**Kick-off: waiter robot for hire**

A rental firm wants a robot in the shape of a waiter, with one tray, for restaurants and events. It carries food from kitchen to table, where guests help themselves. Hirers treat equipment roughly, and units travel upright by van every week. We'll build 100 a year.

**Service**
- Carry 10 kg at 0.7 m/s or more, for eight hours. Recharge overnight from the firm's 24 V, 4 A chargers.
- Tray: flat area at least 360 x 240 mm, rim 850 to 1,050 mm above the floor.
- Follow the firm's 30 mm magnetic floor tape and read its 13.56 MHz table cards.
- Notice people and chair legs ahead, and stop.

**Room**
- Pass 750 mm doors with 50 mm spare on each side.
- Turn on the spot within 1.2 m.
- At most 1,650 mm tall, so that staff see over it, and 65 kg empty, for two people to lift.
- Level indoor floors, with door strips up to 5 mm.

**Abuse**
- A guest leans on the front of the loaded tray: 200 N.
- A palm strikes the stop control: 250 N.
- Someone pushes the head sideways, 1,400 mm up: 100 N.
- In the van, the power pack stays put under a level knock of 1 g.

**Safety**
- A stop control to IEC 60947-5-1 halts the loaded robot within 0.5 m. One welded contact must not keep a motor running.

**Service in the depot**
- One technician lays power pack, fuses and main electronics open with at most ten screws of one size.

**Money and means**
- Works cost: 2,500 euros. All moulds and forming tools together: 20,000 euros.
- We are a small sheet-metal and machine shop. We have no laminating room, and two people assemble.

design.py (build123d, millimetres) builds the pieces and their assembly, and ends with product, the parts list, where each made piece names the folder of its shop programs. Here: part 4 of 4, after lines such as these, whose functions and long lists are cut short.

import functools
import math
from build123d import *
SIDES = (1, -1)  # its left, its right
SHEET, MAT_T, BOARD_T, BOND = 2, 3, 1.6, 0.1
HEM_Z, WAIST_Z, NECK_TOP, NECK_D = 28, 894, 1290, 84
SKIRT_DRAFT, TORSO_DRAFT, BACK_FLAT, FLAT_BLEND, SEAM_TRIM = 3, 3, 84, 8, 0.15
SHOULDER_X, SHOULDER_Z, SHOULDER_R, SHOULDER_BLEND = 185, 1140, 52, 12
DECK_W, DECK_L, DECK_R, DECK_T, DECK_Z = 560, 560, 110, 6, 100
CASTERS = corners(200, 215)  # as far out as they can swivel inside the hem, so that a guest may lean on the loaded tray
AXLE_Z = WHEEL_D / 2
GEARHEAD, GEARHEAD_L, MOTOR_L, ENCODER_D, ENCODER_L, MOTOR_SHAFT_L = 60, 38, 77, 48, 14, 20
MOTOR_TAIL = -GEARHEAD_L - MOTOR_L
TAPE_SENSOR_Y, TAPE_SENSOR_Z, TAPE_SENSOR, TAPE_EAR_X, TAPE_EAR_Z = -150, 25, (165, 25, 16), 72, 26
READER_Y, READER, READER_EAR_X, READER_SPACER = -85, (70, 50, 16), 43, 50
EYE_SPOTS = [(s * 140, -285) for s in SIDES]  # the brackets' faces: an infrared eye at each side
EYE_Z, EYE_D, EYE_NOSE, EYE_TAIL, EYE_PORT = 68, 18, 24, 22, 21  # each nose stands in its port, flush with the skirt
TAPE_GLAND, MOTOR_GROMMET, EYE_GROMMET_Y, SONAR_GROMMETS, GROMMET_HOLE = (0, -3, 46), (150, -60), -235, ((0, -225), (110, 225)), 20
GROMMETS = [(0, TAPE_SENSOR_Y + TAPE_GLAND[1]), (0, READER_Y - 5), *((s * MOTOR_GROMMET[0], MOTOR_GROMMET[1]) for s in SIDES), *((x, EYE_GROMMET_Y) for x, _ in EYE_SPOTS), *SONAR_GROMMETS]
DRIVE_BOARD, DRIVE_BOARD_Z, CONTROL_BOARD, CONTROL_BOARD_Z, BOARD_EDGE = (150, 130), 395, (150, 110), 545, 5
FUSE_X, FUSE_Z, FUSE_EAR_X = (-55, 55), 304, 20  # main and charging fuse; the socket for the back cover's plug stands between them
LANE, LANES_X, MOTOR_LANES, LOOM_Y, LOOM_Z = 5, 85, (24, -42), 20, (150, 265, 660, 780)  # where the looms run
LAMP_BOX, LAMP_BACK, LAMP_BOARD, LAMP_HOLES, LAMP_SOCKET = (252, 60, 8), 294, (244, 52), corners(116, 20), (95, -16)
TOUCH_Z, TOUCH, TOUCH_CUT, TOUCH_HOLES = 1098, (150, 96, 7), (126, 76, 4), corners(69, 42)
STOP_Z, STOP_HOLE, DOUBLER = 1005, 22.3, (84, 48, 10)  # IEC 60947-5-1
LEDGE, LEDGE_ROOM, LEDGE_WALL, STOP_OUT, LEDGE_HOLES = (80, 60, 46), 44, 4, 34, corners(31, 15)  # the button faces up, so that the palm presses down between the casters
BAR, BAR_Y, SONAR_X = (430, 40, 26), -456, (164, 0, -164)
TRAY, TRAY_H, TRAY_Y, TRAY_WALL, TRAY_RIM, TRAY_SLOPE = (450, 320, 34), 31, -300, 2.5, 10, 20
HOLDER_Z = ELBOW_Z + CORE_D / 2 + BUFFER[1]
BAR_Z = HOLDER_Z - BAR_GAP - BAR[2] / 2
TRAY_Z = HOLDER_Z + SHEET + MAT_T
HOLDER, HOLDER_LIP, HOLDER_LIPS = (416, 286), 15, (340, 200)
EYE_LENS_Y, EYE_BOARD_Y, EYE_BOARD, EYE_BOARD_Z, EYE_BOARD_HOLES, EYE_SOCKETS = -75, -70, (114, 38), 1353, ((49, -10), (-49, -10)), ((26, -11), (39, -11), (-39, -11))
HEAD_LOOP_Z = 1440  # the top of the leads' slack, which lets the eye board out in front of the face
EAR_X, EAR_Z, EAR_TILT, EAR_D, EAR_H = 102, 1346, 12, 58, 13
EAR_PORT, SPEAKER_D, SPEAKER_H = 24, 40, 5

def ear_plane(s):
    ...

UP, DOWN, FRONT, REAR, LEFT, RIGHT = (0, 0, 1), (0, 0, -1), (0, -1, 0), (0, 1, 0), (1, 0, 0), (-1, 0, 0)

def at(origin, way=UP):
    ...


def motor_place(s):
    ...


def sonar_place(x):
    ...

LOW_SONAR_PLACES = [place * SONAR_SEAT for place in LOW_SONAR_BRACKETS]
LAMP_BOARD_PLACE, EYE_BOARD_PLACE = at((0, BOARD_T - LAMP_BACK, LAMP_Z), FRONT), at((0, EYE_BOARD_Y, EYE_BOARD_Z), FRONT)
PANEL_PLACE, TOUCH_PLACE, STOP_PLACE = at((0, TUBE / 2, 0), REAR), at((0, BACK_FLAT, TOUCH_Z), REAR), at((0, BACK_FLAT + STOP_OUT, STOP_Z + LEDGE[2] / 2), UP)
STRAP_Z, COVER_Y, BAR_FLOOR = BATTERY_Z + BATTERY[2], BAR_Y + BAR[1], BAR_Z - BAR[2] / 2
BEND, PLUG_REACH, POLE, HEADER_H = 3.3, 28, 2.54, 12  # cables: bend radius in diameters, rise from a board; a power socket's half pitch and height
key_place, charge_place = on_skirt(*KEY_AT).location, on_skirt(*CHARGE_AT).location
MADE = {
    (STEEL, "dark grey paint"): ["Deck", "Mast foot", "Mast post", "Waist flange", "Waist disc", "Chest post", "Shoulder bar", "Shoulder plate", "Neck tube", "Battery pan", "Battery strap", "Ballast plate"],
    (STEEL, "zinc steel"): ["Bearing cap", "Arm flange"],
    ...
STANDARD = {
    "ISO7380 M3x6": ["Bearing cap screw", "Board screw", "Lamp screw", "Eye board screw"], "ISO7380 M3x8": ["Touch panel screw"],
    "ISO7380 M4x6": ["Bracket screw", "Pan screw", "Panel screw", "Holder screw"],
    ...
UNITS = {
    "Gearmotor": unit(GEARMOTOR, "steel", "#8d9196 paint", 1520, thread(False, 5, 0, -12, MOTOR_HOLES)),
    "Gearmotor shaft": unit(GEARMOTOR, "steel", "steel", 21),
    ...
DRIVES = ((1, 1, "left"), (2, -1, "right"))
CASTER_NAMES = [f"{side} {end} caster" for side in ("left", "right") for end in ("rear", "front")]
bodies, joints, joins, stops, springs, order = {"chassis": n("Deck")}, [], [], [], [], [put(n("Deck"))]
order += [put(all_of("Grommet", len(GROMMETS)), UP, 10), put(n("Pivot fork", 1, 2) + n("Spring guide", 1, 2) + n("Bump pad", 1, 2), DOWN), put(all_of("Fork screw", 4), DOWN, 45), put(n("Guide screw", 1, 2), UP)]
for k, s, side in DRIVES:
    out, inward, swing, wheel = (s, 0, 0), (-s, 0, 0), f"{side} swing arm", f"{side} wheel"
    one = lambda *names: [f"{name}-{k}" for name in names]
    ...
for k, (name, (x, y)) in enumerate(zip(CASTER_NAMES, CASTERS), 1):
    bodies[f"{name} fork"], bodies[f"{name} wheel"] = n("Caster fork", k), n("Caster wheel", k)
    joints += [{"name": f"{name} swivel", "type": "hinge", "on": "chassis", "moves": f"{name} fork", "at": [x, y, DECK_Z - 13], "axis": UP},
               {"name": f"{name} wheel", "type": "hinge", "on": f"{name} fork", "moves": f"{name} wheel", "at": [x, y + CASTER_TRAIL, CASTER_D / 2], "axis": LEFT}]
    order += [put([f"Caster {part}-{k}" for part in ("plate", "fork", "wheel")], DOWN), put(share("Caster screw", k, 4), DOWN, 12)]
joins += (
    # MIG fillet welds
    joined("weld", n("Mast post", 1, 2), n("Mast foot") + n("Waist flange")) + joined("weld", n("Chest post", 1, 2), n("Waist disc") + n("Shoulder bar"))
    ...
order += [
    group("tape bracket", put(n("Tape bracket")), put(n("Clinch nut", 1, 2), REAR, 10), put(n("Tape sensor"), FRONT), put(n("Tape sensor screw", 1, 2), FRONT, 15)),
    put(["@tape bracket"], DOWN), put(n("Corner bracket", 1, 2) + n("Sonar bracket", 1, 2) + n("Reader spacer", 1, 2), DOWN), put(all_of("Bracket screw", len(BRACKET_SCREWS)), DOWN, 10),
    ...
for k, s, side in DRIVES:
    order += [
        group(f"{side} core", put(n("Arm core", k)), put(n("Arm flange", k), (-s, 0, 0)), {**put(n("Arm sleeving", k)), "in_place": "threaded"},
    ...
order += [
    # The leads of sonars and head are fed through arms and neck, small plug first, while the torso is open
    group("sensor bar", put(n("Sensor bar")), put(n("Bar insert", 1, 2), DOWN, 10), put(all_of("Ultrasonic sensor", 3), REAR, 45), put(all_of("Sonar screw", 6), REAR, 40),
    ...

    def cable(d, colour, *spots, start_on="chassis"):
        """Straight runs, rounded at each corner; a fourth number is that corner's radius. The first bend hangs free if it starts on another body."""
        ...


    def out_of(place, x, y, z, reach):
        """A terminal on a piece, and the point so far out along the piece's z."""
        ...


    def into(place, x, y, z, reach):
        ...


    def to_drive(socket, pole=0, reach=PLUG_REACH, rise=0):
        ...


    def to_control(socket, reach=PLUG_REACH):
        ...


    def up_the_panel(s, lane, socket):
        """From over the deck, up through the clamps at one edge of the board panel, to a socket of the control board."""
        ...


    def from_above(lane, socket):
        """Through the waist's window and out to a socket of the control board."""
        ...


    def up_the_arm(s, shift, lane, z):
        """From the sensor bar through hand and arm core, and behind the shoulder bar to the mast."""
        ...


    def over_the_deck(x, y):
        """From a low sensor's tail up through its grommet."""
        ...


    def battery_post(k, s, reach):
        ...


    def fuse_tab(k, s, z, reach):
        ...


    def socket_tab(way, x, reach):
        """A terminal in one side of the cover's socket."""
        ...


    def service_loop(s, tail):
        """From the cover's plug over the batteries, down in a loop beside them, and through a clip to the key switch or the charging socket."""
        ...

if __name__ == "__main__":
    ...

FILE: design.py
    # Supply rails
    #   24 V, 15 A: two 12 V 22 Ah blocks in series, through the main fuse and the key switch to the drive board, on 2.5 mm2. About 37 W on average take 56% of the charge in eight hours.
    #   Charging, 29 V, 4 A: from the socket through the 5 A charging fuse to the main fuse, on 1 mm2. The charger's plug ties the socket's third pin to minus; on the drive board
    #   that line holds all three relays off, whatever the controller orders, and reads to the controller as a pressed stop button.
    #   Key switch (2 x 2.5 mm2) and charging socket (3 x 1 mm2) hang on the back cover, on one keyed plug; their loops of 700 let the cover stand clear before it is unplugged. Boots cover the batteries' terminals.
    #   24 V, 9 A for the motors: from the main rail through a 16 A relay. The bridges' capacitors charge first, through the stop button and 100 ohm, so that it closes on 0.8 V and 10 A.
    #   Each motor has a 16 A changeover relay besides, which at rest parts it from its bridge and shorts it. The stop button's two contacts, in series, feed all three coils, so no one welded contact keeps a motor running.
    #   Shorted, the motors stop the loaded robot in 0.43 m, and it can be pushed at a slow walk; with the relays on and the bridges off it rolls freely. It is meant for level floors: no holding brake, no fan.
    #   The controller reads the battery's voltage behind the stop button and the motors' rail, and keeps the relays off after a stop, on a flat battery or with a welded main contact. Its firmware is no part of this design.
    #   12 V, 1 A and 5 V, 2 A: two converters on the drive board, behind a 2 A fuse; the link cable takes them to the control board.
    # Drivers and inputs. Each lead ends at its board in a keyed plug that fits only sockets of its own supply and pin order, and that passes every bush on its way; the plugs aren't drawn
    #   Battery: MSTB plug to the drive board's BATTERY. Stop button: two 0.34 mm2 wires down the mast and XH-3 to its STOP. The charger's third pin: PH-2 to its INHIBIT.
    #   Left and right motor, 4.5 A stalled: an 18 A MOSFET bridge each, with a current signal of 0.48 V an ampere; 2 x 1 mm2 and an XT30 plug (11.4 over the corners; grommets 16) to LEFT MOTOR and RIGHT MOTOR.
    #   Encoders, 5 V: four cores and a GH-5 plug each to the control board's LEFT ENCODER and RIGHT ENCODER. Infrared sensors, 5 V: three cores and GH-3 to LEFT EYE and RIGHT EYE.
    #   Ultrasonic sensors, 5 V: four cores and GH-4 (7.5 over the corners; arm bushes 10) to LEFT, MIDDLE, RIGHT, LOW and REAR SONAR.
    #   It runs its loop of tape forward only, and turns on the spot; it backs only to free itself, at 0.1 m/s and watched by the rear sonar. Over 1.5 A in a motor for half a second, less than slips a tyre, counts as contact and stops it.
    #   Tape sensor and card reader, 12 V: PH-3 and PH-4 to TAPE and CARDS. Touch panel, 12 V: XH-4 to TOUCH.
    #   Front lamp and eyes, 12 V: a low-side switch each; XH-2 to LAMP; four cores and GH-6 (9.7 over the corners; neck bush 12) to HEAD, of which two go on to the speakers.
    (minus, over_minus), sonar = battery_post(1, 1, 50), [out_of(sonar_place(x), 0, 0, -7, -11) for x in SONAR_X]
    cables = [
        cable(4, "red", *battery_post(0, 1, 36), *battery_post(1, -1, 36)[::-1]),
        cable(4, "red", *battery_post(0, -1, 30), (90, 90, FUSE_Z), *fuse_tab(0, -1, 0, 21)[::-1]),
        cable(4, "red", fuse_tab(0, 1, 3, 0)[0], socket_tab(RIGHT, -3, 0)[0]),
        cable(4, "red", *socket_tab(FRONT, -7, 22), (7, 80, 271), (60.5, 84, 290), *to_drive("battery", -POLE, 60, HEADER_H)),
        cable(4, "black", minus, over_minus, *to_drive("battery", POLE, 100, HEADER_H)),
        cable(2.5, "red", *fuse_tab(0, 1, -6, 9), (32, 92, 285), (-81, 92, 285), *fuse_tab(1, 1, 0, 12)[::-1]),
        cable(2.5, "red", fuse_tab(1, -1, 0, 0)[0], socket_tab(LEFT, 0, 0)[0]),
        cable(2.5, "black", *socket_tab(REAR, 7, 10), (-7, 75, 325), (50, 75, 325), *(spot - Vector(0, 0, 3.5) for spot in to_drive("battery", POLE, 30, HEADER_H))),
        cable(1.5, "blue", *socket_tab(REAR, -7, 7), (7, 48, 322), *to_drive("inhibit", -1, 24)),
        cable(7, "black", *service_loop(1, into(key_place, 0, 0, -30, -56))),
        cable(6, "grey", *service_loop(-1, into(charge_place, 0, 0, -16, -48))),
        cable(6, "grey", *to_drive("link", reach=45)[::-1], *to_control("link", 45)),
        cable(4, "grey", Vector(TAPE_GLAND) + Vector(0, TAPE_SENSOR_Y, TAPE_SENSOR_Z), (*GROMMETS[0], 160), *up_the_panel(1, 2, "tape")),
        cable(4, "grey", (*GROMMETS[1], DECK_Z - READER_SPACER), (*GROMMETS[1], 160), *up_the_panel(-1, 2, "cards")),
        cable(3.5, "black", *out_of(LOW_SONAR_PLACES[0], 0, 0, -EYE_TAIL, -14), (*SONAR_GROMMETS[0], EYE_Z), (*SONAR_GROMMETS[0], 150), *up_the_panel(-1, 4, "low sonar")),
        cable(3.5, "black", *out_of(LOW_SONAR_PLACES[1], 0, 0, -EYE_TAIL, -20), (*SONAR_GROMMETS[1], EYE_Z + 10), (*SONAR_GROMMETS[1], 125), (125, 200, 125), (125, 80, 125), (LANES_X + 5 * LANE, LOOM_Y, 200),
              *up_the_panel(1, 5, "rear sonar")[2:]),
        cable(3.5, "white", *out_of(LAMP_BOARD_PLACE, *LAMP_SOCKET, 0, -50), *up_the_panel(1, 4, "lamp")),
        *(cable(2, "yellow", *out_of(STOP_PLACE * at((2 * s, -9.8, -LEDGE[2] / 2), FRONT), 0, 0, 0, 82), (2 * LANE + 1.25 * s, LOOM_Y + 4.5, WAIST_Z + 60), (2 * LANE + 1.25 * s, LOOM_Y, WAIST_Z + 25), (2 * LANE + 1.25 * s, LOOM_Y, LOOM_Z[3]),
                (42 + 1.25 * s, 62, LOOM_Z[2]), (42 + 1.25 * s, 62, DRIVE_BOARD_Z + 85), *to_drive("stop", -2.5 * s, 38)) for s in SIDES),
        cable(4, "grey", *out_of(TOUCH_PLACE, 0, -20, -18, LOOM_Y + 18 - BACK_FLAT), *from_above(0, "touch")),
        cable(4, "grey", *out_of(EYE_BOARD_PLACE, *EYE_SOCKETS[0], 0, -30), (EYE_SOCKETS[0][0], EYE_BOARD_Y + 30, HEAD_LOOP_Z), (0, 0, HEAD_LOOP_Z), (0, 0, TOUCH_Z), (-1.5 * LANE, LOOM_Y, STOP_Z), *from_above(-1.5, "head")),
        cable(2.5, "black", *sonar[0], *up_the_arm(1, -1.4, 3, SHOULDER_Z - 10), *from_above(3, "left sonar")),
        cable(2.5, "black", *sonar[1], (25, COVER_Y - 12, BAR_Z + 7), (SONAR_X[0], COVER_Y - 12, BAR_Z + 7), *up_the_arm(1, 1.4, 1, SHOULDER_Z - 4), *from_above(1, "middle sonar")),
        cable(2.5, "black", *sonar[2], *up_the_arm(-1, 0, -3, SHOULDER_Z - 10), *from_above(-3, "right sonar")),
    ]
    for (k, s, side), lane in zip(DRIVES, MOTOR_LANES):
        (x, y), motor, (front, plug) = (s * MOTOR_GROMMET[0], MOTOR_GROMMET[1]), motor_place(s) * at((0, 0, MOTOR_TAIL), RIGHT), to_drive(f"{side} motor", reach=38)
        cables += [
            cable(5, "black", *out_of(motor, 0, 26, GEARHEAD / 2 + 5, 22), (x, y + 2.5, AXLE_Z), (x, y + 2.5, 135), (x, LOOM_Y, 140), (lane, LOOM_Y, 190), (lane, LOOM_Y, LOOM_Z[1]),
                  (lane, front.Y, FUSE_Z - 5), front, plug, start_on=f"{side} swing arm"),
            cable(3.5, "grey", *out_of(motor, 0, -6.5, ENCODER_D / 2 + 5, 18), (x - s * 55, y - 3, 76), (x, y - 3, 76), (x, y - 3, 160), *up_the_panel(s, 1, f"{side} encoder"), start_on=f"{side} swing arm"),
            cable(3.5, "black", *over_the_deck(*EYE_SPOTS[k - 1]), *up_the_panel(s, 3, f"{side} eye")),
            *(cable(1.5, colour, *out_of(EYE_BOARD_PLACE, EYE_SOCKETS[k][0] + 1.25 * pole, EYE_SOCKETS[k][1], 0, -30), (s * 50, 5 * pole - 20, HEAD_LOOP_Z - 20), *into(ear_plane(s).location, 0, 5 * pole, -1 - SPEAKER_H, -25))
              for colour, pole in (("red", 1), ("black", -1))),
        ]

    product = {
        "name": "Restaurant waiter robot",
        "yearly": 100,
        "pieces": {
            **{name: {"folder": name.lower().replace(" ", "_"), "material": material, "finish": finish} for (material, finish), names in MADE.items() for name in names},
            **{name: {"bought": size} for size, names in STANDARD.items() for name in names},
            **UNITS,
        },
        "bodies": bodies,
        "joins": joins,
        "joints": joints,
        "stops": stops,
        "springs": springs,
        # The two drives push with 59 N at 0.79 m/s, and run a little faster under less; loaded to 73 kg, the robot needs 35 N to reach 0.83 m/s in 3 s.
        "drives": [{"joint": f"{side} wheel", "by": [f"Gearmotor-{k}", f"Gearmotor shaft-{k}"], "rated": 1.47, "peak": 4, "speed": 900} for k, _, side in DRIVES],
        "tools": [{"on": "Tray-1", "at": [0, TRAY_Y, TRAY_Z + TRAY_WALL], "payload_kg": 10}],
        "carries": [{"on": ["Tray-1"], "newtons": 100}],
        "rolls": {"along": FRONT, "wheels": [[f"{side} wheel", f"Tyre-{k}"] for k, _, side in DRIVES] + [[f"{name} wheel", f"Caster wheel-{k}"] for k, name in enumerate(CASTER_NAMES, 1)]},
        "cables": cables,
        "order": order,
        "show": [{"light": True, "seconds": 0.5}, {"move": {"roll": 400}, "seconds": 1}, {"move": {"roll": 500, "left suspension": 3.2, "right suspension": 3.2}, "seconds": 0.4},
                 {"move": {"roll": 600, "left suspension": 0, "right suspension": 0}, "seconds": 0.4}, {"move": {"roll": 900}, "seconds": 1}, {"light": True, "seconds": 1},
                 {"move": {"roll": 1500, **{f"{name} swivel": math.copysign(20, -y) for name, (_, y) in zip(CASTER_NAMES, CASTERS)}}, "seconds": 2}],
        "spec": {"size": [648, 778, 1500], "grams": 63000, "volts": 24, "run_hours": 8,
                 "loads": [{"on": "Tray holder-1", "newtons": 200, "way": DOWN, "at": [SHOULDER_X, TRAY_Y - HOLDER[1] / 2 + 20, HOLDER_Z + SHEET]},
                           {"on": "Stop button-1", "newtons": 250, "way": DOWN}, {"on": "Head-1", "newtons": 100, "way": RIGHT, "at": [EAR_X, 0, 1400]}]},
    }
